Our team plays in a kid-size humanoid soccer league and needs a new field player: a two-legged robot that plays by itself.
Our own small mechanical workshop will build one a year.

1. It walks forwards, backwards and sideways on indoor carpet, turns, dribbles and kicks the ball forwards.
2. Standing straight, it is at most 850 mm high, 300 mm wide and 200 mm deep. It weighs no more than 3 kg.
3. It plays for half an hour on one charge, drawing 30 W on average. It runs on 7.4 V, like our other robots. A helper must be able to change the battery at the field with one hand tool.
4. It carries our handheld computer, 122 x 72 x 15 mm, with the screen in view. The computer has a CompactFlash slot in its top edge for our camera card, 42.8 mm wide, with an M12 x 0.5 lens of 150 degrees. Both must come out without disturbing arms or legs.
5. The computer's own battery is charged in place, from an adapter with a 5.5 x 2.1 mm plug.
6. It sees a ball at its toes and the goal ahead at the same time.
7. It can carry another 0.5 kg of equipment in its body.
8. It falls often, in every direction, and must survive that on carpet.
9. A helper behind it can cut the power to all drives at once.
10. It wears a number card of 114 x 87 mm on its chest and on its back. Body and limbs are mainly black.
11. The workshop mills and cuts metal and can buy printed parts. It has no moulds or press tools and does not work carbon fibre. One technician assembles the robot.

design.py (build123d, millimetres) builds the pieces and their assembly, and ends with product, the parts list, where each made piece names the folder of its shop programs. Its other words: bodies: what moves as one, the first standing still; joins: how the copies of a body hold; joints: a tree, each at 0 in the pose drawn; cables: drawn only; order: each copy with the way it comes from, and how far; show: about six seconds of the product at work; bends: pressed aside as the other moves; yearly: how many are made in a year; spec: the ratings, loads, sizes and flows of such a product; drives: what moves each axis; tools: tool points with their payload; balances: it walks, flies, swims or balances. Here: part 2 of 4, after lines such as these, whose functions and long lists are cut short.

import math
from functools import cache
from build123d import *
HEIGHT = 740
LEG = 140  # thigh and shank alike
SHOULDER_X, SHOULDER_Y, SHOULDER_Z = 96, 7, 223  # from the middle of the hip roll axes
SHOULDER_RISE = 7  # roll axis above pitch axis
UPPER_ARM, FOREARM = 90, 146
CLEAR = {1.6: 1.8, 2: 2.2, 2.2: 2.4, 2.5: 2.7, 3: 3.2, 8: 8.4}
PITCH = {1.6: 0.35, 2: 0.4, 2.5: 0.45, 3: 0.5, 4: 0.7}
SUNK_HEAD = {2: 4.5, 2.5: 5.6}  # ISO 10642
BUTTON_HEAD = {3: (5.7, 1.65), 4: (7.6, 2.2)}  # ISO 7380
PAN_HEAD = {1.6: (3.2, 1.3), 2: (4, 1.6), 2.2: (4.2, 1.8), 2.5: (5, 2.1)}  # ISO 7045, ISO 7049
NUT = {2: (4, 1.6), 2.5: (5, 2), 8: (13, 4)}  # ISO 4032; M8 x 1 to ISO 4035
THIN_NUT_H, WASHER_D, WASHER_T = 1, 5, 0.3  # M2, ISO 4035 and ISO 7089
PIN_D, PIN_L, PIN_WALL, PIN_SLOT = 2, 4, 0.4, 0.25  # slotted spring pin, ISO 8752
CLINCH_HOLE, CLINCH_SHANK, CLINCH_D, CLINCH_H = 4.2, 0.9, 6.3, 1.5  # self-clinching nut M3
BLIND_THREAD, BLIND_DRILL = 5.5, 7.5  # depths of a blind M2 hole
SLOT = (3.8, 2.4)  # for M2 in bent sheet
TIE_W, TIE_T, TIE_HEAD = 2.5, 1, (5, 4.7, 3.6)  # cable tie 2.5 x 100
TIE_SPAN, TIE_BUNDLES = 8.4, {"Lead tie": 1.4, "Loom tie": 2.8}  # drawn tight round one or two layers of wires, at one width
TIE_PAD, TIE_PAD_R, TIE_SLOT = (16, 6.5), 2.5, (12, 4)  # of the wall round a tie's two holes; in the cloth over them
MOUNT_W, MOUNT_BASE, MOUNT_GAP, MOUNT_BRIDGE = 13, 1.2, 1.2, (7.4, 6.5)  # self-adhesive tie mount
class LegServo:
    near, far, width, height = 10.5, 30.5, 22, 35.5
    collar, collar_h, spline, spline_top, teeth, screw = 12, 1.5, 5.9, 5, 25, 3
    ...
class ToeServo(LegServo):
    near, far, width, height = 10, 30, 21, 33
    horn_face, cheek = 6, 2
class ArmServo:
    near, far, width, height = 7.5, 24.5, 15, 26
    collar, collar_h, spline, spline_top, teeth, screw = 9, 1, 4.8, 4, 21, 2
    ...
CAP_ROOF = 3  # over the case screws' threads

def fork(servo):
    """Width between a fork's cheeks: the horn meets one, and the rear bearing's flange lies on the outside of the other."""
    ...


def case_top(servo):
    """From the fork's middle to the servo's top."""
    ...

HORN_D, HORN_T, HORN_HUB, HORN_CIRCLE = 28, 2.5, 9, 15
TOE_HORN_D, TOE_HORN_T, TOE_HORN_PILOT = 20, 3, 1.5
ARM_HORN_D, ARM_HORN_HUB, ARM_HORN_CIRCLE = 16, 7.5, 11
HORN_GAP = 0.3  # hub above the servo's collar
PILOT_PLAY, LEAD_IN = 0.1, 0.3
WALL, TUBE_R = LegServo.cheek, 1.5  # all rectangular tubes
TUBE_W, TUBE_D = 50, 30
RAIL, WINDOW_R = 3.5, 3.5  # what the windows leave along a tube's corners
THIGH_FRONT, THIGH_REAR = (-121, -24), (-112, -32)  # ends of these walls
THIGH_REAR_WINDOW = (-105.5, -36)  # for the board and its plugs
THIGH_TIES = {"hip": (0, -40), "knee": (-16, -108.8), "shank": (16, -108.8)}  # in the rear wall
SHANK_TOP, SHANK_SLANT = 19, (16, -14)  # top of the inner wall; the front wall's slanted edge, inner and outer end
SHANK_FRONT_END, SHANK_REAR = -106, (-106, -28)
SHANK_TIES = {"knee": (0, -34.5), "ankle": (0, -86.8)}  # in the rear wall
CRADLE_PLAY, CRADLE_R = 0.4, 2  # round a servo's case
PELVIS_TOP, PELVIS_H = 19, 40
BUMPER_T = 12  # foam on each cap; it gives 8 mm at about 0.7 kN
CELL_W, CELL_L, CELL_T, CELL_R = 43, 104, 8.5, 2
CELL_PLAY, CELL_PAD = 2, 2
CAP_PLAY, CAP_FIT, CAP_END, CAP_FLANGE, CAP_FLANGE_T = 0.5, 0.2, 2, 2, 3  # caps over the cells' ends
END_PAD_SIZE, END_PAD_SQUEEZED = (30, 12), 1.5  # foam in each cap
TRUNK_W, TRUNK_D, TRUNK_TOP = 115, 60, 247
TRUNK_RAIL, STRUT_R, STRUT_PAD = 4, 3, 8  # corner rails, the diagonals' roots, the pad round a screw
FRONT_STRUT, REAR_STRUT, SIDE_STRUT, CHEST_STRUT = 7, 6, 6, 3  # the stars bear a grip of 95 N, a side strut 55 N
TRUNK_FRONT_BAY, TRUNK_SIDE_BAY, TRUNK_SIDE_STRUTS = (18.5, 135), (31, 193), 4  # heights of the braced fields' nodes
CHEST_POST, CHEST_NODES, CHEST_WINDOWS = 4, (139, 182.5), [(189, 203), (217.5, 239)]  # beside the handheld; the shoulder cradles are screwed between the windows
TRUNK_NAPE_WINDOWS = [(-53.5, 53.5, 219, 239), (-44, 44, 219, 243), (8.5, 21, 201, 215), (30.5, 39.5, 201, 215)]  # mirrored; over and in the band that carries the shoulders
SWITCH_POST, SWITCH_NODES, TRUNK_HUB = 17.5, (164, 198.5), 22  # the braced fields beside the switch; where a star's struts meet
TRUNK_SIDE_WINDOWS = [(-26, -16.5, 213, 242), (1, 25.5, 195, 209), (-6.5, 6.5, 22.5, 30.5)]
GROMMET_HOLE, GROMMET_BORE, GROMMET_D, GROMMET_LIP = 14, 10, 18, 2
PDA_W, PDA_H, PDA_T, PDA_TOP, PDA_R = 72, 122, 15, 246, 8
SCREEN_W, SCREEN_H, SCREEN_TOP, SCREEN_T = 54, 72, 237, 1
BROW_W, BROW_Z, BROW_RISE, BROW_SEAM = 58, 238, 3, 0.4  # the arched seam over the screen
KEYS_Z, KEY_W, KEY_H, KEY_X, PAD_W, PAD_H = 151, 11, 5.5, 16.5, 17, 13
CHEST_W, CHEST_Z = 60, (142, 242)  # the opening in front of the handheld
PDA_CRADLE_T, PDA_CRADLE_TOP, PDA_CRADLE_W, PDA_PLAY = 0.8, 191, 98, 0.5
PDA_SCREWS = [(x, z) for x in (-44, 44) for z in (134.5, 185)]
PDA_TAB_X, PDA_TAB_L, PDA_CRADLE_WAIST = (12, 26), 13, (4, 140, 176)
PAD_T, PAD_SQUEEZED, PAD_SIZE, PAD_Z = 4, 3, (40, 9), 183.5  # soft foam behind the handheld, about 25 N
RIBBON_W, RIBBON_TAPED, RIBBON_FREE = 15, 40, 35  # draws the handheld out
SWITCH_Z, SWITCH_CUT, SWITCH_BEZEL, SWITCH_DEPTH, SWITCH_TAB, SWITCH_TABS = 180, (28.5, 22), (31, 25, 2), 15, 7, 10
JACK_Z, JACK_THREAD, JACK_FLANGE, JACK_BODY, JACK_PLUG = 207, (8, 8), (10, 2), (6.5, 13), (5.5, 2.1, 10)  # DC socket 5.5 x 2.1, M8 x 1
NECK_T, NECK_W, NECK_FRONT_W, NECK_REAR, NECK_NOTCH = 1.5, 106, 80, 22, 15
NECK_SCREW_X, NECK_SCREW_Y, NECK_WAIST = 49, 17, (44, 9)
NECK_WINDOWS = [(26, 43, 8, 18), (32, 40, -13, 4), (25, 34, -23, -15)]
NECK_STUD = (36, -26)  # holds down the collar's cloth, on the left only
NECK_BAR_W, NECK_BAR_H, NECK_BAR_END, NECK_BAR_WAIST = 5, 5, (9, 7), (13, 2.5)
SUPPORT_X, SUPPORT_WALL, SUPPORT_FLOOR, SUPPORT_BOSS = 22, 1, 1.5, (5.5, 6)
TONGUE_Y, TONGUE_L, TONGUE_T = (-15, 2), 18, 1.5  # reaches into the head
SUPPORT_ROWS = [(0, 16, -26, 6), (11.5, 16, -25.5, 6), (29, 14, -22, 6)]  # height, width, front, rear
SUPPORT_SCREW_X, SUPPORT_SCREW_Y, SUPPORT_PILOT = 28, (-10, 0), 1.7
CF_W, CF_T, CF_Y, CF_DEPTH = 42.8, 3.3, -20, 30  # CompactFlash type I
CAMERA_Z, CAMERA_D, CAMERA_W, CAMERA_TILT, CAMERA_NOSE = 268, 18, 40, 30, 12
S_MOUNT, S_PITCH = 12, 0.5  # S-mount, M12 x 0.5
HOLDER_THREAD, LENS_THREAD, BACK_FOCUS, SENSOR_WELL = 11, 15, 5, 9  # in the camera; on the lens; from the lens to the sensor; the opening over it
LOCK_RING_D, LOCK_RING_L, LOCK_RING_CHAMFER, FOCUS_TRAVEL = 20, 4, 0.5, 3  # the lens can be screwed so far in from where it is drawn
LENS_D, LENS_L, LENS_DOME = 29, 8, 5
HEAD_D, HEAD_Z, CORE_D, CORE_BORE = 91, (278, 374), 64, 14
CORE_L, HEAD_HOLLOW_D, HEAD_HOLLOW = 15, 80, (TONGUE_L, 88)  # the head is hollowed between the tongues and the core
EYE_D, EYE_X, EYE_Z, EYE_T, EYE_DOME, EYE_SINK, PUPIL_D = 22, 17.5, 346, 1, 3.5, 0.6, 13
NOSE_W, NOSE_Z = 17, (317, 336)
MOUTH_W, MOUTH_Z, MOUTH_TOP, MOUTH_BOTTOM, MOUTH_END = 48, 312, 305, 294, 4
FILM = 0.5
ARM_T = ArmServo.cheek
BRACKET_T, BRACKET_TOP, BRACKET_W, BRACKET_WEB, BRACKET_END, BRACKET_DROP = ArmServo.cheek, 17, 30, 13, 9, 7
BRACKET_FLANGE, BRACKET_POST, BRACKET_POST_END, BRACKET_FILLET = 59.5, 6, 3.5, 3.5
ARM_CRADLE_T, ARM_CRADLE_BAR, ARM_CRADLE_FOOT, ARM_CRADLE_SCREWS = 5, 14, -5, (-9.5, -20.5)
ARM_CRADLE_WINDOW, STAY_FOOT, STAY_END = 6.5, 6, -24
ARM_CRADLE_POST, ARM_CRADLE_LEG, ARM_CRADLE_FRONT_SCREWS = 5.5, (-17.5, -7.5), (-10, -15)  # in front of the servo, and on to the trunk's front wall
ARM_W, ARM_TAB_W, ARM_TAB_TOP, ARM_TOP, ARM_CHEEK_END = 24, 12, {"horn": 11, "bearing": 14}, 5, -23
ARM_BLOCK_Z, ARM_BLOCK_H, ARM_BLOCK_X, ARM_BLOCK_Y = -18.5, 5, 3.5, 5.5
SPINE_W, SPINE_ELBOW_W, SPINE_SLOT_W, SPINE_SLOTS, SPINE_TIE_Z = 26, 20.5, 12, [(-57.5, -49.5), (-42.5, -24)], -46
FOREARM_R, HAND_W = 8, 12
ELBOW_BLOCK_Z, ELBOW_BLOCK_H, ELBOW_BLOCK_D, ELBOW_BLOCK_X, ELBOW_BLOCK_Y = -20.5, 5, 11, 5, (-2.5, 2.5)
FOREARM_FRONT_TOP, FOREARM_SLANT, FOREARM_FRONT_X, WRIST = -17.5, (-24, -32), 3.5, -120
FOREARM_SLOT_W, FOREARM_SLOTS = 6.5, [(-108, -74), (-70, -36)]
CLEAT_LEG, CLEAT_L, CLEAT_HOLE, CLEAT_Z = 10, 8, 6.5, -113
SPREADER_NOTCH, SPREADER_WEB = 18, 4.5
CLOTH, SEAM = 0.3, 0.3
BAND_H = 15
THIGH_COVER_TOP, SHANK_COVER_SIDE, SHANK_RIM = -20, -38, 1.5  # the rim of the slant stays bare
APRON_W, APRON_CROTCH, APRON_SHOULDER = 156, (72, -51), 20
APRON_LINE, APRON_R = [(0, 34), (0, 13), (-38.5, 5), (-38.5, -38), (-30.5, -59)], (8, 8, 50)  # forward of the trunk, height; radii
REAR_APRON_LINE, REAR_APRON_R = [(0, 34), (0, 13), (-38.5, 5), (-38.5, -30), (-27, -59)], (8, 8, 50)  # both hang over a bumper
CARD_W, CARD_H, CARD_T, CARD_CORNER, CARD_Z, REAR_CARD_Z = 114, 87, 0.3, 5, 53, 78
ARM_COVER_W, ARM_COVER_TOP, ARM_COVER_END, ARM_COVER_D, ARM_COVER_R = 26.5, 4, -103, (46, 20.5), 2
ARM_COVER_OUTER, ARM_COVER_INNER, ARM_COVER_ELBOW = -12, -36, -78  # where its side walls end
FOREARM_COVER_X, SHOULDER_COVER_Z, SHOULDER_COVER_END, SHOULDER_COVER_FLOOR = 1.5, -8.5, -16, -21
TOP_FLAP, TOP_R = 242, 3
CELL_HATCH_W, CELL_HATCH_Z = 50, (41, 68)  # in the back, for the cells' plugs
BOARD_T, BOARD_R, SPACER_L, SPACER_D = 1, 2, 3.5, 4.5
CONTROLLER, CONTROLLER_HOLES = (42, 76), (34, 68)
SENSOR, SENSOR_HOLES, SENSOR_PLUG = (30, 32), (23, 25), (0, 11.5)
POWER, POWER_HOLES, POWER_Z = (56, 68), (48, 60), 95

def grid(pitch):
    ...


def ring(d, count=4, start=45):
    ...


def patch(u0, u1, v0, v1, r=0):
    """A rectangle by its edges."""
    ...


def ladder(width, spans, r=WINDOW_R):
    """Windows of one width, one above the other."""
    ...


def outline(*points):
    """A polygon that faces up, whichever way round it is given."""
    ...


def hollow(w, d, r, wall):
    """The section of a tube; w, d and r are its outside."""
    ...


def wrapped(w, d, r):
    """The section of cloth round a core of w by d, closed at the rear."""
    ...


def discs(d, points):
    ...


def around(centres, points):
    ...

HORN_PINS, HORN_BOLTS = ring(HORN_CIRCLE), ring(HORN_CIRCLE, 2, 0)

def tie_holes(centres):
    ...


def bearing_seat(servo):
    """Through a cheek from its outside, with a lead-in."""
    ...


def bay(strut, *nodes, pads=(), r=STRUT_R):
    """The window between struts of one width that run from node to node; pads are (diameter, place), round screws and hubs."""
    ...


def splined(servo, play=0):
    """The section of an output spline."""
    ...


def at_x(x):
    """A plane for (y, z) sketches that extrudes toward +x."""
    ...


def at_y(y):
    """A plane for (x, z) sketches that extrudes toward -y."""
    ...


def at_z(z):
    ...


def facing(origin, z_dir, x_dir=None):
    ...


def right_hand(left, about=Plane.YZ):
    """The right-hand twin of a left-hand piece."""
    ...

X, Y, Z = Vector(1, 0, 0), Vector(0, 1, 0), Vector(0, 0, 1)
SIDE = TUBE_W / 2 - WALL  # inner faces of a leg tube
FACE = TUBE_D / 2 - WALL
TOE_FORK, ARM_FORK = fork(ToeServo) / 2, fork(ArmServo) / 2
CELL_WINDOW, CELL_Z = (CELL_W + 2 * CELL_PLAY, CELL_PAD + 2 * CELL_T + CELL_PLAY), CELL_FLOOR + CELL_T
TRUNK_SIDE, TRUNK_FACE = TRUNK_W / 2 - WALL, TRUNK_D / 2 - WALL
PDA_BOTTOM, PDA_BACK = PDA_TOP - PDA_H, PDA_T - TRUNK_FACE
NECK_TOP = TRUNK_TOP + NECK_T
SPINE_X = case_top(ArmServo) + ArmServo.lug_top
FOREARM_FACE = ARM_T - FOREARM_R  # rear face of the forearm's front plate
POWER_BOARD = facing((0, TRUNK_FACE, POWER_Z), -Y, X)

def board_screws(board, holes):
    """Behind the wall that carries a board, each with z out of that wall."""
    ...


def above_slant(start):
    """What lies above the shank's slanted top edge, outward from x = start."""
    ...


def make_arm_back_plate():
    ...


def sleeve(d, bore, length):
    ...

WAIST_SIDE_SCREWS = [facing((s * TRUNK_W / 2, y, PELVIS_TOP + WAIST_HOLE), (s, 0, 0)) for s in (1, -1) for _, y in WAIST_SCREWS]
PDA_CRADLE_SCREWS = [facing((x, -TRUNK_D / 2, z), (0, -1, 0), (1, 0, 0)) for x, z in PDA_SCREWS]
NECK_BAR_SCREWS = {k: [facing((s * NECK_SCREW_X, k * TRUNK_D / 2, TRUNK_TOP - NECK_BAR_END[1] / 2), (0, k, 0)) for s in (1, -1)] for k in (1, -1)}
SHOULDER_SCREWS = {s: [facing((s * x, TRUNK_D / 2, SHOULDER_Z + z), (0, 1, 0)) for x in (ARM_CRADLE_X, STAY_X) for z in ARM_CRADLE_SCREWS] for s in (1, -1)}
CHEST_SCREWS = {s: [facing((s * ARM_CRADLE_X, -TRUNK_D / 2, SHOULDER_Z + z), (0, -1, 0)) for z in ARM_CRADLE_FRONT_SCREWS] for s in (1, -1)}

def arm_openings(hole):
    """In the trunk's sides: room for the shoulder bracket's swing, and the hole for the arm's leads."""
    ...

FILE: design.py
def make_trunk_frame():
    """An upright tube, milled to a truss: a zigzag in each side, a star in front, and behind a star that carries the power board."""
    on_rail = lambda size, strut: size / 2 - TRUNK_RAIL + strut / 2
    star = lambda x, middle, rise: [(s * x, middle + k * s * rise) for s in (1, -1) for k in (-1, 0, 1)]
    (low, high), x = TRUNK_FRONT_BAY, on_rail(TRUNK_W, REAR_STRUT)
    hub, front = (0, (low + high) / 2), star(on_rail(TRUNK_W, FRONT_STRUT), (low + high) / 2, (high - low) / 2)
    middle, rear = (0, POWER_Z), star(x, POWER_Z, x * POWER_HOLES[1] / POWER_HOLES[0])
    pads = [(TRUNK_HUB, middle), *[(STRUT_PAD, at) for at in around([middle], grid(POWER_HOLES))]]
    (side_low, side_high), y = TRUNK_SIDE_BAY, on_rail(TRUNK_D, SIDE_STRUT)
    zigzag = [(-y, side_low), *[((-1) ** k * y, side_low + k * (side_high - side_low) / TRUNK_SIDE_STRUTS) for k in range(TRUNK_SIDE_STRUTS + 1)], (-y, side_high)]
    braced = lambda post, heights: [(u, z) for z in heights for u in (on_rail(TRUNK_W, CHEST_STRUT), post)]  # a field with one diagonal
    triangles = lambda strut, nodes: [bay(strut, *corners) for corners in zip(nodes, nodes[1:], nodes[2:])]
    with BuildPart() as part:
        with BuildSketch(at_z(PELVIS_TOP)):
            add(hollow(TRUNK_W, TRUNK_D, TUBE_R, WALL))
        extrude(amount=TRUNK_TOP - PELVIS_TOP)
        with BuildSketch(at_y(-TRUNK_FACE)):
            add(triangles(CHEST_STRUT, braced(CHEST_W / 2 + CHEST_POST - CHEST_STRUT / 2, CHEST_NODES)))
            add([patch(CHEST_W / 2 + CHEST_POST, TRUNK_W / 2 - TRUNK_RAIL, *span, WINDOW_R) for span in CHEST_WINDOWS])
            mirror(about=Plane.YZ)
            add([bay(FRONT_STRUT, hub, a, b, pads=[(TRUNK_HUB + FRONT_STRUT / 2, hub)]) for a, b in zip(front, front[1:] + front[:1])] + ladder(CHEST_W, [CHEST_Z]))
        extrude(amount=WALL, mode=Mode.SUBTRACT)
        with BuildSketch(at_y(TRUNK_D / 2)):
            add([patch(*window, WINDOW_R) for window in TRUNK_NAPE_WINDOWS] + triangles(CHEST_STRUT, braced(SWITCH_POST, SWITCH_NODES)))
            mirror(about=Plane.YZ)
            add([bay(REAR_STRUT, middle, a, b, pads=pads) for a, b in zip(rear, rear[1:])])
            add(bay(REAR_STRUT, middle, rear[-1], (-x, 0), (x, 0), rear[0], pads=pads))  # open below, for the leads
            add(discs(CLEAR[8], [(0, JACK_Z)]))
            with Locations((0, SWITCH_Z)):
                RectangleRounded(*SWITCH_CUT, CRADLE_R)
        extrude(amount=WALL, mode=Mode.SUBTRACT)
        with BuildSketch(at_x(0)):
            add(triangles(SIDE_STRUT, zigzag) + arm_openings(GROMMET_HOLE))
            add([patch(*window, WINDOW_R) for window in TRUNK_SIDE_WINDOWS])
        extrude(amount=TRUNK_W, both=True, mode=Mode.SUBTRACT)
        with Locations(*WAIST_SIDE_SCREWS, *PDA_CRADLE_SCREWS, *NECK_BAR_SCREWS[1], *NECK_BAR_SCREWS[-1], *SHOULDER_SCREWS[1], *SHOULDER_SCREWS[-1],
                       *CHEST_SCREWS[1], *CHEST_SCREWS[-1], *board_screws(POWER_BOARD, POWER_HOLES)):
            CounterSinkHole(CLEAR[2] / 2, SUNK_HEAD[2] / 2, WALL, 90)
    return part.part


def bent(points, radii, t):
    """The section of a sheet of thickness t whose middle runs through the points, with these inner radii at its bends."""
    with BuildSketch() as sketch:
        with BuildLine() as line:
            Polyline(*points)
            for corner, r in zip(points[1:], radii):
                fillet(line.vertices().sort_by_distance((*corner, 0))[0], r + t / 2)
        trace(line_width=t)
    return sketch.sketch


def make_computer_cradle():
    """Two hat-section straps behind the handheld, open at the top, with two tabs under it."""
    t = PDA_CRADLE_T
    back, side, front, low = PDA_BACK + PAD_SQUEEZED + t / 2, PDA_W / 2 + PDA_PLAY + t / 2, t / 2 - TRUNK_FACE, PDA_BOTTOM + 3 * t
    with BuildPart() as part:
        with BuildSketch(at_z(low)):
            add(bent([(-PDA_CRADLE_W / 2, front), (-side, front), (-side, back), (side, back), (side, front), (PDA_CRADLE_W / 2, front)], [t] * 4, t))
        extrude(amount=PDA_CRADLE_TOP - low)
        for start in (PDA_TAB_X[0], -PDA_TAB_X[1]):
            with BuildSketch(at_x(start)):
                add(bent([(back, low), (back, PDA_BOTTOM - t / 2), (back - PDA_TAB_L, PDA_BOTTOM - t / 2)], [t], t))
            extrude(amount=PDA_TAB_X[1] - PDA_TAB_X[0], dir=(1, 0, 0))
        with BuildSketch(at_y(0)):
            with Locations(*PDA_SCREWS):
                SlotOverall(*SLOT)
            half, *span = PDA_CRADLE_WAIST
            add([patch(s * half, s * PDA_CRADLE_W, *span, WINDOW_R) for s in (-1, 1)])
        extrude(amount=TRUNK_D, mode=Mode.SUBTRACT)
    return part.part


def flat_pad(size, r, thickness):
    with BuildPart() as part:
        with BuildSketch():
            RectangleRounded(*size, r)
        extrude(amount=thickness)
    return part.part


def make_computer_pad():
    """Foam that presses the handheld against the frame."""
    return flat_pad(PAD_SIZE, CRADLE_R, PAD_T)


def make_cell_pad():
    """Foam between the cells' pouch and their shelf."""
    return flat_pad((CELL_W, 2 * (SIDE - CAP_PLAY)), CRADLE_R, CELL_PAD)


def make_cell_end_pad():
    """Foam in a cap, which takes up the cells' end play."""
    return flat_pad(END_PAD_SIZE, CRADLE_R, CELL_PAD)


def make_bumper():
    """Foam on a cell cap, for a fall on the back or the belly."""
    return flat_pad([size - 2 * CAP_END for size in CELL_WINDOW], CRADLE_R, BUMPER_T)


def make_pull_ribbon():
    """Taped to the handheld's back; its free end lies under the neck."""
    back, top = PDA_BACK + CLOTH / 2, PDA_TOP - CLOTH
    with BuildPart() as part:
        with BuildSketch(at_x(0)):
            add(bent([(back, top - RIBBON_TAPED), (back, top), (back + RIBBON_FREE, top)], [TOP_R], CLOTH))
        extrude(amount=RIBBON_W / 2, both=True)
    return part.part


SUPPORT_SCREWS = [(s * SUPPORT_SCREW_X, y) for s in (1, -1) for y in SUPPORT_SCREW_Y]
NECK_SCREWS = grid((2 * NECK_SCREW_X, 2 * NECK_SCREW_Y))


def make_neck_plate():
    """Screwed down at its four corners. It is open in front, so that it lifts off past the camera with neck and head."""
    half, front = NECK_W / 2, -TRUNK_D / 2
    with BuildPart() as part:
        with BuildSketch() as shape:
            add(outline((SUPPORT_X, front), (NECK_FRONT_W / 2, front), (half, -NECK_REAR), (half, NECK_REAR), (0, NECK_REAR), (0, NECK_NOTCH), (SUPPORT_X, NECK_NOTCH)))
            add(patch(NECK_WAIST[0], NECK_W, -NECK_WAIST[1], NECK_WAIST[1]), mode=Mode.SUBTRACT)
            add([patch(*window) for window in NECK_WINDOWS], mode=Mode.SUBTRACT)
            mirror(about=Plane.YZ)
            fillet(shape.vertices(), CRADLE_R)
            add([discs(CLEAR[2.2], SUPPORT_SCREWS), discs(CLEAR[2.5], NECK_SCREWS), discs(CLEAR[2], [NECK_STUD])], mode=Mode.SUBTRACT)
        extrude(amount=NECK_T)
    return part.part


def make_neck_bar():
    """Ties the frame's front and rear walls above a shoulder servo, and takes the neck plate's screws; its top is z = 0."""
    (end_l, end_h), (waist, waist_h) = NECK_BAR_END, NECK_BAR_WAIST
    with BuildPart() as part:
        with BuildSketch(at_x(0)):
            add(patch(-TRUNK_FACE, TRUNK_FACE, -end_h, 0))
            add(patch(end_l - TRUNK_FACE, TRUNK_FACE - end_l, -2 * end_h, -NECK_BAR_H, CRADLE_R), mode=Mode.SUBTRACT)
            add(patch(-waist, waist, -2 * end_h, -waist_h, CRADLE_R), mode=Mode.SUBTRACT)
        extrude(amount=NECK_BAR_W / 2, both=True)
        with Locations((0, -NECK_SCREW_Y), (0, NECK_SCREW_Y)):
            Hole(2.5 / 2)
        with Locations(*[facing((0, k * TRUNK_FACE, -end_h / 2), k * Y) for k in (-1, 1)]):
            Hole(2 / 2, BLIND_THREAD)
            Hole((2 - PITCH[2]) / 2, BLIND_DRILL)
    return part.part


@cache
def make_left_neck_support():
    """A hollow pillar beside the camera, flat toward it and rounded outside."""
    def section(z, width, front, rear, inset):
        with BuildSketch(at_z(z)) as sketch:
            add(patch(SUPPORT_X + inset, SUPPORT_X + width - inset, front + inset, rear - inset))
            inner, outer = sketch.vertices().group_by(Axis.X)
            fillet(outer, width * 0.7 - inset)
            fillet(sketch.vertices().group_by(Axis.X)[0], 2.5 - inset)
        return sketch.sketch

    with BuildPart() as part:
        loft([section(*row, 0) for row in SUPPORT_ROWS])
        loft([section(SUPPORT_FLOOR, *SUPPORT_ROWS[1][1:], SUPPORT_WALL), section(*SUPPORT_ROWS[2], SUPPORT_WALL)], mode=Mode.SUBTRACT)
        with BuildSketch(at_z(SUPPORT_FLOOR)):
            Circle(CORE_D / 2 - PILOT_PLAY)
            Circle(CORE_D / 2 - PILOT_PLAY - TONGUE_T, mode=Mode.SUBTRACT)
            add(patch(0, CORE_D, *TONGUE_Y), mode=Mode.INTERSECT)
        extrude(amount=SUPPORT_ROWS[-1][0] + TONGUE_L - SUPPORT_FLOOR)
        for d, mode in ((SUPPORT_BOSS[0], Mode.ADD), (SUPPORT_PILOT, Mode.SUBTRACT)):
            with BuildSketch():
                add(discs(d, SUPPORT_SCREWS[:2]))
            extrude(amount=SUPPORT_BOSS[1], mode=mode)
    return part.part


def make_right_neck_support():
    return right_hand(make_left_neck_support())


def make_lens_lock_ring():
    """Runs on the lens's thread, and is jammed against the camera's holder once the lens is in focus; M12 x 0.5 through."""
    with BuildPart() as part:
        add(sleeve(LOCK_RING_D, S_MOUNT, LOCK_RING_L))
        chamfer(part.edges().filter_by(GeomType.CIRCLE).group_by(SortBy.RADIUS)[-1], LOCK_RING_CHAMFER)
    return part.part


def make_head():
    with BuildPart() as part:
        with BuildSketch(Plane.XZ):
            add(patch(CORE_D / 2, HEAD_D / 2, 0, HEAD_Z[1] - HEAD_Z[0]))
            add(patch(0, HEAD_HOLLOW_D / 2, *HEAD_HOLLOW), mode=Mode.SUBTRACT)
        revolve(axis=Axis.Z)
    return part.part


def make_head_core():
    return sleeve(CORE_D, CORE_BORE, CORE_L)


def on_face(shape):
    """Film of this (x, z) outline, laid on the head."""
    with BuildPart() as part:
        with BuildSketch(at_z(HEAD_Z[0])):
            Circle(HEAD_D / 2 + FILM)
            Circle(HEAD_D / 2, mode=Mode.SUBTRACT)
        extrude(amount=HEAD_Z[1] - HEAD_Z[0])
        with BuildSketch(at_y(0)):
            add(shape)
        extrude(amount=HEAD_D, mode=Mode.INTERSECT)
    return part.part


def make_nose():
    with BuildSketch() as sketch:
        add(outline((-NOSE_W / 2, NOSE_Z[0]), (NOSE_W / 2, NOSE_Z[0]), (0, NOSE_Z[1] + 1)))
        fillet(sketch.vertices(), 0.6)
    return on_face(sketch.sketch)


def make_mouth():
    half, low = MOUTH_W / 2, MOUTH_Z - MOUTH_END / 2
    with BuildSketch() as sketch:
        with BuildLine():
            ThreePointArc((-half + 1, MOUTH_Z + MOUTH_END / 2), (0, MOUTH_TOP), (half - 1, MOUTH_Z + MOUTH_END / 2))
            Line((half - 1, MOUTH_Z + MOUTH_END / 2), (half + 1, low))
            ThreePointArc((half + 1, low), (0, MOUTH_BOTTOM), (-half - 1, low))
            Line((-half - 1, low), (-half + 1, MOUTH_Z + MOUTH_END / 2))
        make_face()
        fillet(sketch.vertices(), 1.5)
    return on_face(sketch.sketch)


# ---------------------------------------------------------------- arm pieces
ARM_HORN_SCREWS = ring(ARM_HORN_CIRCLE, 2, 90)
ARM_PILOT = PAN_HEAD[2][0] + 2 * PILOT_PLAY  # the head of the horn's screw centres the cheek


@cache
def make_left_shoulder_bracket():
    """A fork over the pitch servo inside the trunk, and a roof with two posts for the roll servo outside it."""
    s = ArmServo
    flange, under, seat = BRACKET_FLANGE - SHOULDER_X, BRACKET_TOP - BRACKET_T, -case_top(s) - s.lug_under
    stay, half, web = flange - fork(s), BRACKET_W / 2, BRACKET_WEB / 2
    outer = (s.near + 0.5, s.lug_x[0] + s.lug_end, seat, seat + BRACKET_POST)
    with BuildPart() as part:
        with BuildSketch(at_z(under)) as roof:
            add([patch(stay - BRACKET_T, flange, -web, web), patch(flange, BRACKET_END, -half, half), patch(BRACKET_END, outer[1], -web, web)])
            fillet([v for v in roof.vertices() if abs(v.X - flange) < 0.01 and abs(abs(v.Y) - web) < 0.01], BRACKET_T + 1)
            fillet([v for v in roof.vertices() if abs(v.X - BRACKET_END) < 0.01 and abs(abs(v.Y) - web) < 0.01], BRACKET_T + 1)
        extrude(amount=BRACKET_T)
        with BuildSketch(at_z(under)):
            add([patch(stay - BRACKET_T, stay, -web, web), patch(flange, flange + BRACKET_T, -half, half)])
        extrude(amount=-under - BRACKET_DROP)
        with BuildSketch(at_z(under)) as posts:
            add([patch(*outer), patch(flange, -s.far - 0.5, seat, seat + BRACKET_POST), patch(flange, flange + BRACKET_T, -half, half)])
            fillet([v for v in posts.vertices() if abs(v.X - flange - BRACKET_T) < 0.01 and abs(v.Y) < web], BRACKET_FILLET)
        extrude(amount=BRACKET_POST_END - under)
        with BuildSketch(at_y(seat)):
            add(discs(2, [(x, SHOULDER_RISE) for x in s.lug_x]))
        extrude(amount=-BRACKET_POST, mode=Mode.SUBTRACT)
        with BuildSketch(at_x(flange)):
            Circle(ARM_PILOT / 2)
            add(discs(CLEAR[2], [(y, z) for z, y in ARM_HORN_SCREWS]))
        extrude(amount=BRACKET_T, mode=Mode.SUBTRACT)
        with Locations(facing((stay - BRACKET_T, 0, 0), -X)):
            bearing_seat(s)
    return part.part


def make_right_shoulder_bracket():
    return right_hand(make_left_shoulder_bracket())


def make_shoulder_cradle():
    """Holds the shoulder pitch servo in a window, inside the bracket's swing, and ties the trunk's front wall to its rear wall."""
    s = ArmServo
    rear, front, low, bar = TRUNK_FACE - SHOULDER_Y, -TRUNK_FACE - SHOULDER_Y, s.lug_x[1] - s.lug_end - 1, s.width / 2 + CRADLE_PLAY
    post = -bar - ARM_CRADLE_POST
    with BuildPart() as part:
        with BuildSketch(at_x(0)) as shape:
            Circle(BRACKET_TOP - BRACKET_T - 0.5)
            add(patch(post, ARM_CRADLE_BAR, ARM_CRADLE_FOOT, s.lug_x[0] + s.lug_end), mode=Mode.INTERSECT)
            add(outline((post, low + CRADLE_R), (post + CRADLE_R, low), (bar + CRADLE_R, low), (rear, STAY_END), (rear, ARM_CRADLE_FOOT), (post, ARM_CRADLE_FOOT)))
            add([patch(front, post, *ARM_CRADLE_LEG), patch(0, ARM_CRADLE_BAR, ARM_CRADLE_FOOT, 0)])
            fillet(shape.vertices().sort_by_distance((ARM_CRADLE_BAR, ARM_CRADLE_FOOT, 0))[0], CRADLE_R)
            fillet([v for v in shape.vertices() if abs(v.X - post) < 0.01 and round(v.Y, 2) in ARM_CRADLE_LEG], WINDOW_R)
            add(discs(ARM_CRADLE_WINDOW, [((bar + rear) / 2, sum(ARM_CRADLE_SCREWS) / 2)]), mode=Mode.SUBTRACT)
            add(patch(-bar, bar, -s.far - CRADLE_PLAY, s.near + CRADLE_PLAY, CRADLE_R), mode=Mode.SUBTRACT)
            add(discs(2, [(0, z) for z in s.lug_x]), mode=Mode.SUBTRACT)
        extrude(amount=ARM_CRADLE_T / 2, both=True)
        with Locations(*[facing((0, rear, z), Y) for z in ARM_CRADLE_SCREWS], *[facing((0, front, z), -Y) for z in ARM_CRADLE_FRONT_SCREWS]):
            Hole(2 / 2, BLIND_THREAD)
            Hole((2 - PITCH[2]) / 2, BLIND_DRILL)
    return part.part


@cache
def make_left_shoulder_stay():
    """The pitch servo's back plate, carried on to the trunk's rear wall as the shoulder's second support; x runs up, y to the rear."""
    s, wall = ArmServo, TRUNK_FACE - SHOULDER_Y
    edge, foot = s.width / 2, wall - STAY_FOOT
    with BuildPart() as part:
        add(make_arm_back_plate())
        with BuildSketch():
            add(outline((edge / 2, edge), (ARM_CRADLE_FOOT, foot), (STAY_END, foot), (-edge, -edge / 2), (-edge / 2, edge / 2)))
        extrude(amount=s.plate)
        with BuildSketch():
            add(patch(STAY_END, ARM_CRADLE_FOOT, foot, wall))
        extrude(amount=ARM_CRADLE_T)
        with Locations(*[facing((x, wall, ARM_CRADLE_T / 2), Y) for x in ARM_CRADLE_SCREWS]):
            Hole(2 / 2, STAY_FOOT)
    return part.part


def make_right_shoulder_stay():
    return right_hand(make_left_shoulder_stay(), Plane.XZ)


def arm_cheek(kind):
    """Flat, about the shoulder roll axis."""
    with BuildPart() as part:
        with BuildSketch():
            add([patch(-ARM_W / 2, ARM_W / 2, ARM_CHEEK_END, ARM_TOP, CRADLE_R), patch(-ARM_TAB_W / 2, ARM_TAB_W / 2, 0, ARM_TAB_TOP[kind], 1)])
            if kind == "horn":
                add([discs(ARM_PILOT, [(0, 0)]), discs(CLEAR[2], ARM_HORN_SCREWS)], mode=Mode.SUBTRACT)
        extrude(amount=ARM_T)
        if kind == "bearing":
            with Locations((0, 0, ARM_T)):
                bearing_seat(ArmServo)
        with Locations(*[(s * ARM_BLOCK_X, ARM_BLOCK_Z, ARM_T) for s in (-1, 1)]):
            CounterSinkHole(CLEAR[2] / 2, SUNK_HEAD[2] / 2, counter_sink_angle=90)
    return part.part


def make_arm_horn_cheek():
    return arm_cheek("horn")


def make_arm_bearing_cheek():
    return arm_cheek("bearing")


def spreader(length, width, height, end_holes, cross_holes):
    """A bar along x between two cheeks, with blind M2 holes in its ends and M2 holes across it for a plate on its -y face."""
    with BuildPart() as part:
        with BuildSketch():
            Rectangle(length, width)
            add(patch(-SPREADER_NOTCH / 2, SPREADER_NOTCH / 2, SPREADER_WEB - width / 2, 2 * width, CRADLE_R), mode=Mode.SUBTRACT)
        extrude(amount=height / 2, both=True)
        with Locations(*[facing((s * length / 2, y, 0), (s, 0, 0)) for s in (-1, 1) for y in end_holes]):
            Hole(2 / 2, BLIND_THREAD)
            Hole((2 - PITCH[2]) / 2, BLIND_DRILL)
        with BuildSketch(at_y(0)):
            add(discs(2, [(x, 0) for x in cross_holes]))
        extrude(amount=width, both=True, mode=Mode.SUBTRACT)
    return part.part


ELBOW_BLOCK_MIDDLE = FOREARM_FACE + ELBOW_BLOCK_D / 2


def make_arm_block():
    return spreader(2 * ARM_FORK, 2 * SPINE_X, ARM_BLOCK_H, (-ARM_BLOCK_X, ARM_BLOCK_X), (-ARM_BLOCK_Y, ARM_BLOCK_Y))


def make_elbow_block():
    return spreader(2 * ARM_FORK, ELBOW_BLOCK_D, ELBOW_BLOCK_H, [y - ELBOW_BLOCK_MIDDLE for y in ELBOW_BLOCK_Y], (-ELBOW_BLOCK_X, ELBOW_BLOCK_X))


def make_arm_spine():
    """Flat; carries the elbow servo in a window."""
    s = ArmServo
    top, half, low, bar = ARM_BLOCK_Z + ARM_BLOCK_H / 2 + 1, SPINE_ELBOW_W / 2, -UPPER_ARM - s.near, s.width / 2 + CRADLE_PLAY / 2
    tip, knuckle = -UPPER_ARM - s.lug_x[0] - s.lug_end - 0.3, -UPPER_ARM - s.lug_x[1]
    with BuildPart() as part:
        with BuildSketch():
            add(outline((SPINE_W / 2, top), (half, knuckle), (half, low - 2), (s.lug_end, tip), (-s.lug_end, tip), (-half, low - 2), (-half, knuckle), (-SPINE_W / 2, top)))
            add(patch(-bar, bar, low - CRADLE_PLAY / 2, s.far - UPPER_ARM + CRADLE_PLAY / 2, CRADLE_R), mode=Mode.SUBTRACT)
            add(ladder(SPINE_SLOT_W, SPINE_SLOTS), mode=Mode.SUBTRACT)
            add(discs(CLEAR[2], [(0, -UPPER_ARM - x) for x in s.lug_x] + [(y, ARM_BLOCK_Z) for y in (-ARM_BLOCK_Y, ARM_BLOCK_Y)]), mode=Mode.SUBTRACT)
            add(tie_holes([(0, SPINE_TIE_Z)]), mode=Mode.SUBTRACT)
        extrude(amount=ARM_T)
    return part.part


def make_forearm_blade():
    """Flat, on the elbow's horn; its tip is the hand."""
    half, low = HAND_W / 2, FOREARM_SLANT[0]
    with BuildPart() as part:
        with BuildSketch():
            Circle(FOREARM_R)
            add(outline((FOREARM_R, 0), (FOREARM_R, low), (half, FOREARM_SLANT[1]), (half, half - FOREARM), (-half, half - FOREARM), (-half, FOREARM_SLANT[1]), (-FOREARM_R, low), (-FOREARM_R, 0)))
            add(discs(HAND_W, [(0, half - FOREARM)]))
            Circle(ARM_PILOT / 2, mode=Mode.SUBTRACT)
            add(discs(CLEAR[2], [(y, z) for z, y in ARM_HORN_SCREWS] + [(y, ELBOW_BLOCK_Z) for y in ELBOW_BLOCK_Y]), mode=Mode.SUBTRACT)
            add(ladder(FOREARM_SLOT_W, FOREARM_SLOTS, CRADLE_R) + [discs(2, [(FOREARM_FACE + CLEAT_HOLE, CLEAT_Z)])], mode=Mode.SUBTRACT)
        extrude(amount=ARM_T)
    return part.part


def make_forearm_cheek():
    """Flat, on the elbow's bearing."""
    with BuildPart() as part:
        with BuildSketch():
            Circle(FOREARM_R)
            add(patch(-FOREARM_R, FOREARM_R, FOREARM_SLANT[0], 0))
            add(discs(CLEAR[2], [(y, ELBOW_BLOCK_Z) for y in ELBOW_BLOCK_Y]), mode=Mode.SUBTRACT)
        extrude(amount=ARM_T)
        with Locations((0, 0, ARM_T)):
            bearing_seat(ArmServo)
    return part.part

def make_forearm_front():
    """Flat; closes the elbow's fork, fills the sleeve and backs the blade against side loads."""
    half, (inner, outer) = ARM_FORK - 0.5, FOREARM_SLANT
    with BuildPart() as part:
        with BuildSketch():
            add(outline((half, FOREARM_FRONT_TOP), (-half, FOREARM_FRONT_TOP), (-half, inner), (FOREARM_FRONT_X, outer + 1), (FOREARM_FRONT_X, WRIST + 1), (half, WRIST + 1)))
            add([discs(CLEAR[2], [(x, ELBOW_BLOCK_Z) for x in (-ELBOW_BLOCK_X, ELBOW_BLOCK_X)]), discs(2, [(ARM_FORK - CLEAT_HOLE, CLEAT_Z)])], mode=Mode.SUBTRACT)
            with Locations(((half + FOREARM_FRONT_X) / 2, 0)):
                add(ladder(FOREARM_SLOT_W, FOREARM_SLOTS, CRADLE_R), mode=Mode.SUBTRACT)
        extrude(amount=ARM_T)
    return part.part


def make_wrist_cleat():
    """Joins blade and front plate in the cuff. Its heel is the origin, its legs run along x and z."""
    with BuildPart() as part:
        with BuildSketch(at_y(0)):
            add([patch(0, CLEAT_LEG, 0, ARM_T), patch(0, ARM_T, 0, CLEAT_LEG)])
        extrude(amount=CLEAT_L / 2, both=True)
        with Locations((CLEAT_HOLE, 0, ARM_T), facing((ARM_T, 0, CLEAT_HOLE), X)):
            Hole(CLEAR[2] / 2, ARM_T)
    return part.part


# ---------------------------------------------------------------- covers
def band(w, d, r, height=BAND_H):
    with BuildPart() as part:
        extrude(wrapped(w, d, r), amount=height)
    return part.part


def make_trunk_cover():
    with BuildPart() as part:
        with BuildSketch(at_z(PELVIS_TOP)):
            add(wrapped(TRUNK_W, TRUNK_D, TUBE_R))
        extrude(amount=TRUNK_TOP - PELVIS_TOP)
        with BuildSketch(at_y(0)):
            add(ladder(CHEST_W, [CHEST_Z]))
        extrude(amount=TRUNK_D, mode=Mode.SUBTRACT)
        with BuildSketch(at_y(TRUNK_D)):
            with Locations((0, SWITCH_Z)):
                RectangleRounded(SWITCH_BEZEL[0] + 1, SWITCH_BEZEL[1] + 1, 1)
            add(ladder(CELL_HATCH_W, [CELL_HATCH_Z], 2 * WINDOW_R) + [discs(JACK_FLANGE[0] + 1, [(0, JACK_Z)])])
        extrude(amount=TRUNK_D, mode=Mode.SUBTRACT)
        with BuildSketch(at_x(0)):
            add(arm_openings(GROMMET_D + 1))
        extrude(amount=TRUNK_W, both=True, mode=Mode.SUBTRACT)
        with BuildSketch(at_y(0)):
            add([patch(s * (TRUNK_SIDE - 1), s * TRUNK_W, NECK_TOP - TOP_R, HEIGHT) for s in (-1, 1)])
        extrude(amount=TRUNK_D, both=True, mode=Mode.SUBTRACT)
    return part.part


def make_collar_cover():
    """Lies over the shoulders, round the neck. It is taped to the neck plate only, and leaves its screws bare."""
    side, top = TRUNK_W / 2 + 1.5 * CLOTH, NECK_TOP + CLOTH / 2
    _, width, front, rear = SUPPORT_ROWS[0]
    with BuildPart() as part:
        with BuildSketch(at_y(0)):
            add(bent([(-side, TOP_FLAP), (-side, top), (side, top), (side, TOP_FLAP)], [TOP_R] * 2, CLOTH))
        extrude(amount=TRUNK_D / 2 + CLOTH, both=True)
        with BuildSketch(at_z(TRUNK_TOP)):
            add(patch(-SUPPORT_X - width - 0.5, SUPPORT_X + width + 0.5, front - 0.5, rear + 0.5, 2 * WINDOW_R))
            add([patch(-SUPPORT_X, SUPPORT_X, -TRUNK_D, 0), discs(PAN_HEAD[2.5][0] + 1, NECK_SCREWS), discs(CLEAR[2], [NECK_STUD])])
        extrude(amount=2 * NECK_T, mode=Mode.SUBTRACT)
    return part.part


def apron(line, radii):
    """The shorts: a flap from under the belt, drawn in front."""
    face, waist = -TRUNK_D / 2 - 1.5 * CLOTH, TRUNK_SIDE
    top, low, (crotch_w, crotch_z) = line[0][1], line[-1][1], APRON_CROTCH
    with BuildPart() as part:
        with BuildSketch(at_x(0)):
            add(bent([(face + y, z) for y, z in line], radii, CLOTH))
        extrude(amount=APRON_W / 2, both=True)
        with BuildSketch(at_y(0)) as shape:
            add(patch(-APRON_W / 2, APRON_W / 2, low + 1, PELVIS_TOP - 1))
            fillet(shape.vertices().group_by(Axis.Y)[-1], APRON_SHOULDER)
            fillet(shape.vertices().group_by(Axis.Y)[0], WINDOW_R)
            add(patch(-waist, waist, 0, top))
            add(patch(-crotch_w / 2, crotch_w / 2, 2 * low, crotch_z, WINDOW_R), mode=Mode.SUBTRACT)
        extrude(amount=2 * TRUNK_D, mode=Mode.INTERSECT)
    return part.part


def make_apron():
    return apron(APRON_LINE, APRON_R)


def make_rear_apron():
    return apron(REAR_APRON_LINE, REAR_APRON_R)


def make_belt():
    return band(TRUNK_W + 2 * CLOTH, TRUNK_D + 4 * CLOTH, TUBE_R + CLOTH)


def make_number_card():
    with BuildPart() as part:
        with BuildSketch() as shape:
            Rectangle(CARD_W, CARD_H)
            chamfer(shape.vertices(), CARD_CORNER)
        extrude(amount=CARD_T)
    return part.part


def tie_slots(ties):
    """In a leg's cloth, over the backs of its cable ties."""
    with BuildSketch(at_y(TUBE_D)) as sketch:
        with Locations(*ties):
            RectangleRounded(*TIE_SLOT, 1)
    return sketch.sketch


def make_thigh_cover():
    with BuildPart() as part:
        with BuildSketch(at_z(THIGH_FRONT[0])):
            add(wrapped(TUBE_W, TUBE_D, TUBE_R))
        extrude(amount=THIGH_COVER_TOP - THIGH_FRONT[0])
        with BuildSketch(at_x(0)):
            add([patch(FACE - 1, TUBE_D, THIGH_REAR[1], 0), patch(FACE - 1, TUBE_D, -LEG, THIGH_REAR_WINDOW[0] - 1)])
        extrude(amount=TUBE_W, both=True, mode=Mode.SUBTRACT)
        extrude(tie_slots([THIGH_TIES["hip"]]), amount=TUBE_D, mode=Mode.SUBTRACT)
    return part.part


@cache
def make_left_shank_cover():
    with BuildPart() as part:
        with BuildSketch(at_z(SHANK_FRONT_END)):
            add(wrapped(TUBE_W, TUBE_D, TUBE_R))
        extrude(amount=SHANK_SLANT[0] - SHANK_FRONT_END)
        with BuildSketch(at_y(0)):
            with Locations((0, -SHANK_RIM)):
                add(above_slant(-TUBE_W))
        extrude(amount=TUBE_D, both=True, mode=Mode.SUBTRACT)
        with BuildSketch(at_z(SHANK_COVER_SIDE)):
            add(patch(-TUBE_W, 1 - SIDE, 1 - FACE, TUBE_D))
        extrude(amount=LEG, mode=Mode.SUBTRACT)
        with BuildSketch(at_z(SHANK_REAR[1])):
            add(patch(-TUBE_W, TUBE_W, FACE - 1, TUBE_D))
        extrude(amount=LEG, mode=Mode.SUBTRACT)
        extrude(tie_slots(SHANK_TIES.values()), amount=TUBE_D, mode=Mode.SUBTRACT)
    return part.part


def make_right_shank_cover():
    return right_hand(make_left_shank_cover())


def make_sock_band():
    return band(TUBE_W + 2 * CLOTH, TUBE_D + 2 * CLOTH, TUBE_R + CLOTH)


def make_shoulder_cover():
    """Hangs under the bracket's roof; x runs outward from its inner edge."""
    side, low, start = BRACKET_W / 2 + CLOTH / 2, SHOULDER_COVER_Z - CLOTH / 2, BRACKET_FLANGE - SHOULDER_X
    with BuildPart() as part:
        with BuildSketch(at_x(0)):
            add(bent([(-side, BRACKET_TOP), (-side, low), (side, low), (side, BRACKET_TOP)], [1.5] * 2, CLOTH))
        extrude(amount=SHOULDER_COVER_END - start, dir=(1, 0, 0))
        with BuildSketch(at_z(0)):
            add(patch(SHOULDER_COVER_FLOOR - start, SHOULDER_X, -side + WINDOW_R, side - WINDOW_R, WINDOW_R))  # the leads pass here
        extrude(amount=2 * low, mode=Mode.SUBTRACT)
    return part.part


@cache
def make_left_arm_cover():
    """Tapers from the shoulder's fork to the elbow servo."""
    def core(grow):
        lean = math.hypot(1, (ARM_COVER_D[0] - ARM_COVER_D[1]) / 2 / (ARM_COVER_TOP - ARM_COVER_END))
        rows = [(z, d / 2 + grow * lean) for z, d in zip((ARM_COVER_TOP, ARM_COVER_END), ARM_COVER_D)]
        with BuildPart() as solid:
            with BuildSketch(at_x(0)):
                add(outline(*[(y, z) for z, y in rows], *[(-y, z) for z, y in rows[::-1]]))
            extrude(amount=ARM_COVER_W / 2 + grow, both=True)
            fillet(solid.edges().sort_by(SortBy.LENGTH)[-4:], ARM_COVER_R + grow)
        return solid.part

    side = ARM_COVER_W / 2 - ARM_COVER_R - 0.5
    with BuildPart() as part:
        add(core(CLOTH))
        add(core(0), mode=Mode.SUBTRACT)
        with BuildSketch(at_y(0)):
            add([patch(side, ARM_W, ARM_COVER_OUTER, LEG), patch(-ARM_W, -side, ARM_COVER_INNER, LEG)])
            add([patch(s * side, s * ARM_W, -LEG, ARM_COVER_ELBOW) for s in (-1, 1)])
        extrude(amount=ARM_COVER_D[0], both=True, mode=Mode.SUBTRACT)
        with BuildSketch(at_y(0)):
            Rectangle(SEAM, 2 * LEG)
        extrude(amount=-ARM_COVER_D[0], mode=Mode.SUBTRACT)
    return part.part


def make_right_arm_cover():
    return right_hand(make_left_arm_cover())


SLEEVE_W = ARM_FORK + ARM_T - FOREARM_COVER_X


def make_forearm_cover():
    return band(SLEEVE_W, 2 * FOREARM_R, ARM_COVER_R, FOREARM_SLANT[1] - WRIST)


def make_cuff():
    return band(SLEEVE_W + 2 * CLOTH, 2 * FOREARM_R + 2 * CLOTH, ARM_COVER_R + CLOTH)


# ---------------------------------------------------------------- boards
def bare_board(size, holes):
    with BuildPart() as part:
        with BuildSketch():
            RectangleRounded(*size, BOARD_R)
            add(discs(CLEAR[2], grid(holes)), mode=Mode.SUBTRACT)
        extrude(amount=BOARD_T)
    return part.part


def make_controller_board():
    return bare_board(CONTROLLER, CONTROLLER_HOLES)


def make_arm_board():
    return bare_board(CONTROLLER, CONTROLLER_HOLES)


def make_sensor_board():
    return bare_board(SENSOR, SENSOR_HOLES)


def make_power_board():
    return bare_board(POWER, POWER_HOLES)


# ---------------------------------------------------------------- bought pieces
def make_servo_case(s):
    with BuildPart() as part:
        with BuildSketch():
            add(patch(-s.far, s.near, -s.width / 2, s.width / 2, 2))
        extrude(amount=-s.height)
        chamfer(part.edges().group_by(Axis.Z)[-1], 0.8)
        for z in (s.cap, 2 * s.lead - s.height):  # seams of cap, middle and base
            with BuildSketch(at_z(z)):
                add(patch(-s.far - 1, s.near + 1, -s.width, s.width))
                add(patch(0.3 - s.far, s.near - 0.3, 0.3 - s.width / 2, s.width / 2 - 0.3, 1.7), mode=Mode.SUBTRACT)
            extrude(amount=0.4, mode=Mode.SUBTRACT)
        with BuildSketch(at_z(s.lug_under)) as lugs:
            add(patch(s.lug_x[1] - s.lug_end, s.lug_x[0] + s.lug_end, -s.lug_width / 2, s.lug_width / 2))
            chamfer(lugs.vertices(), 1.5)
            add(discs(s.lug_hole, [(x, y) for x in s.lug_x for y in s.lug_y]), mode=Mode.SUBTRACT)
        extrude(amount=s.lug_top - s.lug_under)
        with BuildSketch():
            Circle(s.collar / 2)
        extrude(amount=s.collar_h)
        with Locations((0, 0, s.collar_h)):
            Hole(s.spline / 2 + 0.05, s.collar_h + 3)
        with Locations(*[(x, y, -s.height) for x, y in s.case_screws]):
            Hole(CLEAR[s.case_thread] / 2, s.height + s.cap)
            Hole(s.case_thread / 2, s.height - CAP_ROOF)
    return part.part


def make_servo_output(s):
    with BuildPart() as part:
        with BuildSketch(at_z(-3)):
            Circle(s.spline / 2)
        extrude(amount=s.collar_h + 3)
        with BuildSketch(at_z(s.collar_h)):
            add(splined(s))
        extrude(amount=s.spline_top - s.collar_h)
        with Locations((0, 0, s.spline_top)):
            Hole(s.screw / 2, s.spline_top + 1.5)
    return part.part


def horn(s, steps, holes):
    """steps: (diameter, from, to) along the axis."""
    with BuildPart() as part:
        for d, low, high in steps:
            with BuildSketch(at_z(low)):
                Circle(d / 2)
            extrude(amount=high - low)
        chamfer(part.edges().group_by(Axis.Z)[0] + part.edges().group_by(Axis.Z)[-1], LEAD_IN)
        with BuildSketch():
            add(splined(s, 0.02))
        extrude(amount=s.spline_top, mode=Mode.SUBTRACT)
        for d, points, low in [(CLEAR[s.screw], [(0, 0)], 0), *holes]:
            with BuildSketch(at_z(low)):
                add(discs(d, points))
            extrude(amount=HORN_D, mode=Mode.SUBTRACT)
    return part.part


HORN_SEAT = LegServo.horn_face + WALL
SCREW_WELL = BUTTON_HEAD[3][0] + 0.5


def make_leg_horn():
    """Lies outside the cheek; its hub reaches through to the spline."""
    s = LegServo
    spare = ring(HORN_D - 5, 8, 0)
    return horn(s, [(HORN_HUB, s.collar_h + HORN_GAP, HORN_SEAT), (HORN_D, HORN_SEAT, HORN_SEAT + HORN_T)],
                [(SCREW_WELL, [(0, 0)], HORN_SEAT), (PIN_D, HORN_PINS, 0), (CLEAR[2], ring(HORN_CIRCLE, 4, 0), 0), (1.6, spare, 0)])


def make_toe_horn():
    s = ToeServo
    steps = [(HORN_HUB, s.collar_h + HORN_GAP, s.horn_face), (TOE_HORN_D, s.horn_face - TOE_HORN_T, s.horn_face), (s.race - PILOT_PLAY, s.horn_face, s.horn_face + TOE_HORN_PILOT)]
    return horn(s, steps, [(SCREW_WELL, [(0, 0)], s.horn_face), (2, ring(HORN_CIRCLE), 0)])


def make_arm_horn():
    s = ArmServo
    return horn(s, [(ARM_HORN_HUB, s.collar_h + HORN_GAP, s.horn_face), (ARM_HORN_D, s.horn_face - HORN_T, s.horn_face)], [(2, ring(ARM_HORN_CIRCLE, 4, 0), 0)])


def make_outer_ring(s):
    """With its flange on z = 0, and its shields."""
    with BuildPart() as part:
        add([sleeve(s.race, s.race - 1.5, s.bearing_w), sleeve(s.flange_d, s.race - 1.5, s.flange)])
        chamfer(part.edges().group_by(Axis.Z)[-1].sort_by(SortBy.RADIUS)[-1], LEAD_IN)
        with Locations((0, 0, 0.3)):
            add(sleeve(s.race - 1, s.land_d + 0.1, s.bearing_w - 0.6))
    return part.part


def make_inner_ring(s):
    return sleeve(s.land_d, s.bore, s.bearing_w)


def make_screw(kind, d, length):
    r = d / 2
    with BuildPart() as part:
        with BuildSketch(Plane.XZ):
            if kind == "ISO10642":
                top, head = 0, [(SUNK_HEAD[d] / 2, 0), (r, r - SUNK_HEAD[d] / 2)]
            else:
                wide, top = BUTTON_HEAD[d] if kind == "ISO7380" else PAN_HEAD[d]
                head = [(wide * 0.3, top), (wide / 2, top * (0.25 if kind == "ISO7380" else 0.45)), (wide / 2, 0), (r, 0)]
            add(outline((0, top), *head, (r, -length), (0, -length)))
        revolve(axis=Axis.Z)
        with BuildSketch(at_z(top)):
            if kind in ("ISO7045", "TAPPING"):
                Rectangle(d, d / 4)
                Rectangle(d / 4, d)
            else:
                RegularPolygon(d * 0.32, 6, major_radius=False)
        extrude(amount=-d * 0.4, mode=Mode.SUBTRACT)
    return part.part


def make_nut(d, height=None):
    with BuildPart() as part:
        with BuildSketch():
            RegularPolygon(NUT[d][0] / 2, 6, major_radius=False, rotation=30)
            Circle(d / 2, mode=Mode.SUBTRACT)
        extrude(amount=height or NUT[d][1])
    return part.part


def make_washer():
    return sleeve(WASHER_D, CLEAR[2], WASHER_T)


def make_spring_pin():
    with BuildPart() as part:
        add(sleeve(PIN_D, PIN_D - 2 * PIN_WALL, PIN_L))
        chamfer(part.edges().filter_by(GeomType.CIRCLE).group_by(SortBy.RADIUS)[-1], PIN_WALL / 2)
        with BuildSketch():
            add(patch(-PIN_SLOT / 2, PIN_SLOT / 2, -PIN_D, 0))
        extrude(amount=PIN_L, mode=Mode.SUBTRACT)
    return part.part


def make_tie(bundle):
    """Closed round a bar as thick as a tube's wall, and round the wires that lie on it at z = 0 and run along y."""
    half, (head_l, head_w, head_h) = TIE_SPAN / 2, TIE_HEAD
    with BuildPart() as part:
        with BuildSketch(at_y(0)):
            add(patch(-half - TIE_T, half + TIE_T, -WALL - TIE_T, bundle + TIE_T, 1.5 * TIE_T))
            add(patch(-half, half, -WALL, bundle, TIE_T / 2), mode=Mode.SUBTRACT)
        extrude(amount=TIE_W / 2, both=True)
        with BuildSketch(at_z(TIE_T / 2)):
            add(patch(half + TIE_T / 2, half + head_l, -head_w / 2, head_w / 2, TIE_T / 2))
        extrude(amount=head_h)
    return part.part


MOUNT_H = MOUNT_BASE + MOUNT_GAP + WALL


def make_tie_mount():
    with BuildPart() as part:
        add(flat_pad((MOUNT_W, MOUNT_W), TIE_T, MOUNT_BASE))
        add(flat_pad(MOUNT_BRIDGE, TIE_T / 2, MOUNT_H))
        with BuildSketch(at_z(MOUNT_BASE)):
            Rectangle(MOUNT_W, TIE_W + TIE_T)
        extrude(amount=MOUNT_GAP, mode=Mode.SUBTRACT)
    return part.part


def make_clinch_nut():
    with BuildPart() as part:
        add(sleeve(CLINCH_D, 3, CLINCH_H))
        with Locations((0, 0, -CLINCH_SHANK)):
            add(sleeve(CLINCH_HOLE, 3, CLINCH_SHANK))
    return part.part


def make_charge_socket():
    """z = 0 is the panel's face."""
    (flange_d, flange_t), (plug_d, pin_d, plug_l) = JACK_FLANGE, JACK_PLUG
    with BuildPart() as part:
        for d, length in ((flange_d, -flange_t), JACK_THREAD, JACK_BODY):
            with BuildSketch():
                Circle(d / 2)
            extrude(amount=-length)
        with Locations((0, 0, flange_t - plug_l)):
            add(sleeve(plug_d, pin_d, plug_l), mode=Mode.SUBTRACT)
    return part.part


SCREEN_SPAN = (-SCREEN_W / 2, SCREEN_W / 2, SCREEN_TOP - SCREEN_H, SCREEN_TOP)


def make_handheld():
    front = -TRUNK_FACE
    with BuildPart() as part:
        with BuildSketch(at_y(PDA_BACK)):
            add(patch(-PDA_W / 2, PDA_W / 2, PDA_BOTTOM, PDA_TOP, PDA_R))
        extrude(amount=PDA_T)
        fillet(part.edges().filter_by(Axis.Y, reverse=True), 2)
        with BuildSketch(at_y(front + 1.5 * SCREEN_T)):
            add(patch(*SCREEN_SPAN))
        extrude(amount=2 * SCREEN_T, mode=Mode.SUBTRACT)
        with BuildSketch(at_y(front + BROW_SEAM)):
            SlotArc(Edge.make_three_point_arc((-BROW_W / 2, BROW_Z), (0, BROW_Z + BROW_RISE), (BROW_W / 2, BROW_Z)), BROW_SEAM)
        extrude(amount=BROW_SEAM, mode=Mode.SUBTRACT)
        with BuildSketch(at_y(front + 0.8)):
            with Locations((0, KEYS_Z)):
                RectangleRounded(2 * KEY_X + KEY_W + 2, PAD_H + 2, 2.5)
            add(discs(1, [(KEY_X + KEY_W / 2 + x, KEYS_Z + z) for x in (3, 5.5) for z in (-5, -2.5, 0, 2.5)]))  # loudspeaker
        extrude(amount=1, mode=Mode.SUBTRACT)
        with BuildSketch(at_y(front + 0.8)):
            with Locations((0, KEYS_Z)):
                RectangleRounded(PAD_W, PAD_H, 1.5)
                SlotOverall(8, 5, mode=Mode.SUBTRACT)
                SlotOverall(6.5, 3.5)
                with Locations(*grid((2 * KEY_X, KEY_H + 1))):
                    RectangleRounded(KEY_W, KEY_H, 1.5)
        extrude(amount=0.8)
        with BuildSketch(at_z(PDA_TOP)):
            with Locations((0, CF_Y)):
                Rectangle(CF_W + 0.2, CF_T + 0.2)
        extrude(amount=-CF_DEPTH, mode=Mode.SUBTRACT)
    return part.part


def make_handheld_screen():
    with BuildPart() as part:
        with BuildSketch(at_y(1.5 * SCREEN_T - TRUNK_FACE)):
            add(patch(*SCREEN_SPAN))
        extrude(amount=SCREEN_T)
    return part.part


CAMERA_AXIS = facing((0, CF_Y, CAMERA_Z), (0, -math.cos(math.radians(CAMERA_TILT)), -math.sin(math.radians(CAMERA_TILT))), (1, 0, 0))
LENS_SHOULDER = CAMERA_NOSE + LOCK_RING_L + FOCUS_TRAVEL


def make_camera():
    with BuildPart() as part:
        with BuildSketch(at_z(PDA_TOP - CF_DEPTH)):
            with Locations((0, CF_Y)):
                Rectangle(CF_W, CF_T)
        extrude(amount=CAMERA_Z - PDA_TOP + CF_DEPTH)
        with BuildSketch(at_x(0)):
            add(discs(CAMERA_D, [(CF_Y, CAMERA_Z)]))
        extrude(amount=CAMERA_W / 2, both=True)
        with BuildSketch(Plane(CAMERA_AXIS)):
            Circle(CAMERA_D / 2 - 1)
        extrude(amount=CAMERA_NOSE)
        with Locations(CAMERA_AXIS * Pos(0, 0, CAMERA_NOSE)):  # the lens holder, and the sensor at its bottom
            CounterBoreHole(SENSOR_WELL / 2, S_MOUNT / 2, HOLDER_THREAD, CAMERA_NOSE - LENS_SHOULDER + LENS_THREAD + BACK_FOCUS)
    return part.part


def make_lens():
    r = LENS_D / 2
    with BuildPart() as part:
        with BuildSketch(Plane.XZ):
            with BuildLine():
                Polyline((0, LENS_L + LENS_DOME), (0, -LENS_THREAD), (S_MOUNT / 2, -LENS_THREAD), (S_MOUNT / 2, 0), (LOCK_RING_D / 2 + 1, 0), (r, LENS_L / 2), (r, LENS_L), (r - 1.5, LENS_L))
                TangentArc((0, LENS_L + LENS_DOME), (r - 1.5, LENS_L), tangent=(1, 0))
            make_face()
        revolve(axis=Axis.Z)
    return part.part


def make_eye():
    with BuildPart() as part:
        Cylinder(EYE_D / 2, EYE_T, align=(Align.CENTER, Align.CENTER, Align.MIN))
    return part.part


def make_pupil():
    with BuildPart() as part:
        Cylinder(PUPIL_D / 2, FILM, align=(Align.CENTER, Align.CENTER, Align.MIN))
    return part.part


def make_eye_dome():
    with BuildPart() as part:
        with BuildSketch(Plane.XZ):
            Ellipse(EYE_D / 2, EYE_DOME)
            Ellipse(EYE_D / 2 - FILM, EYE_DOME - FILM, mode=Mode.SUBTRACT)
            add(patch(0, EYE_D, 0, EYE_D), mode=Mode.INTERSECT)
        revolve(axis=Axis.Z)
    return part.part


def make_cell():
    with BuildPart() as part:
        with BuildSketch(at_y(0)):
            add(patch(-CELL_W / 2, CELL_W / 2, 0, CELL_T, CELL_R))
        extrude(amount=CELL_L / 2, both=True)
    return part.part


def make_grommet():
    """z = 0 is the panel's face."""
    with BuildPart() as part:
        with Locations((0, 0, GROMMET_LIP / 2), (0, 0, -WALL - GROMMET_LIP / 2)):
            Cylinder(GROMMET_D / 2, GROMMET_LIP)
        fillet(part.edges(), 0.4 * GROMMET_LIP)
        with Locations((0, 0, -WALL / 2)):
            Cylinder(GROMMET_HOLE / 2, WALL)
        Hole(GROMMET_BORE / 2)
    return part.part
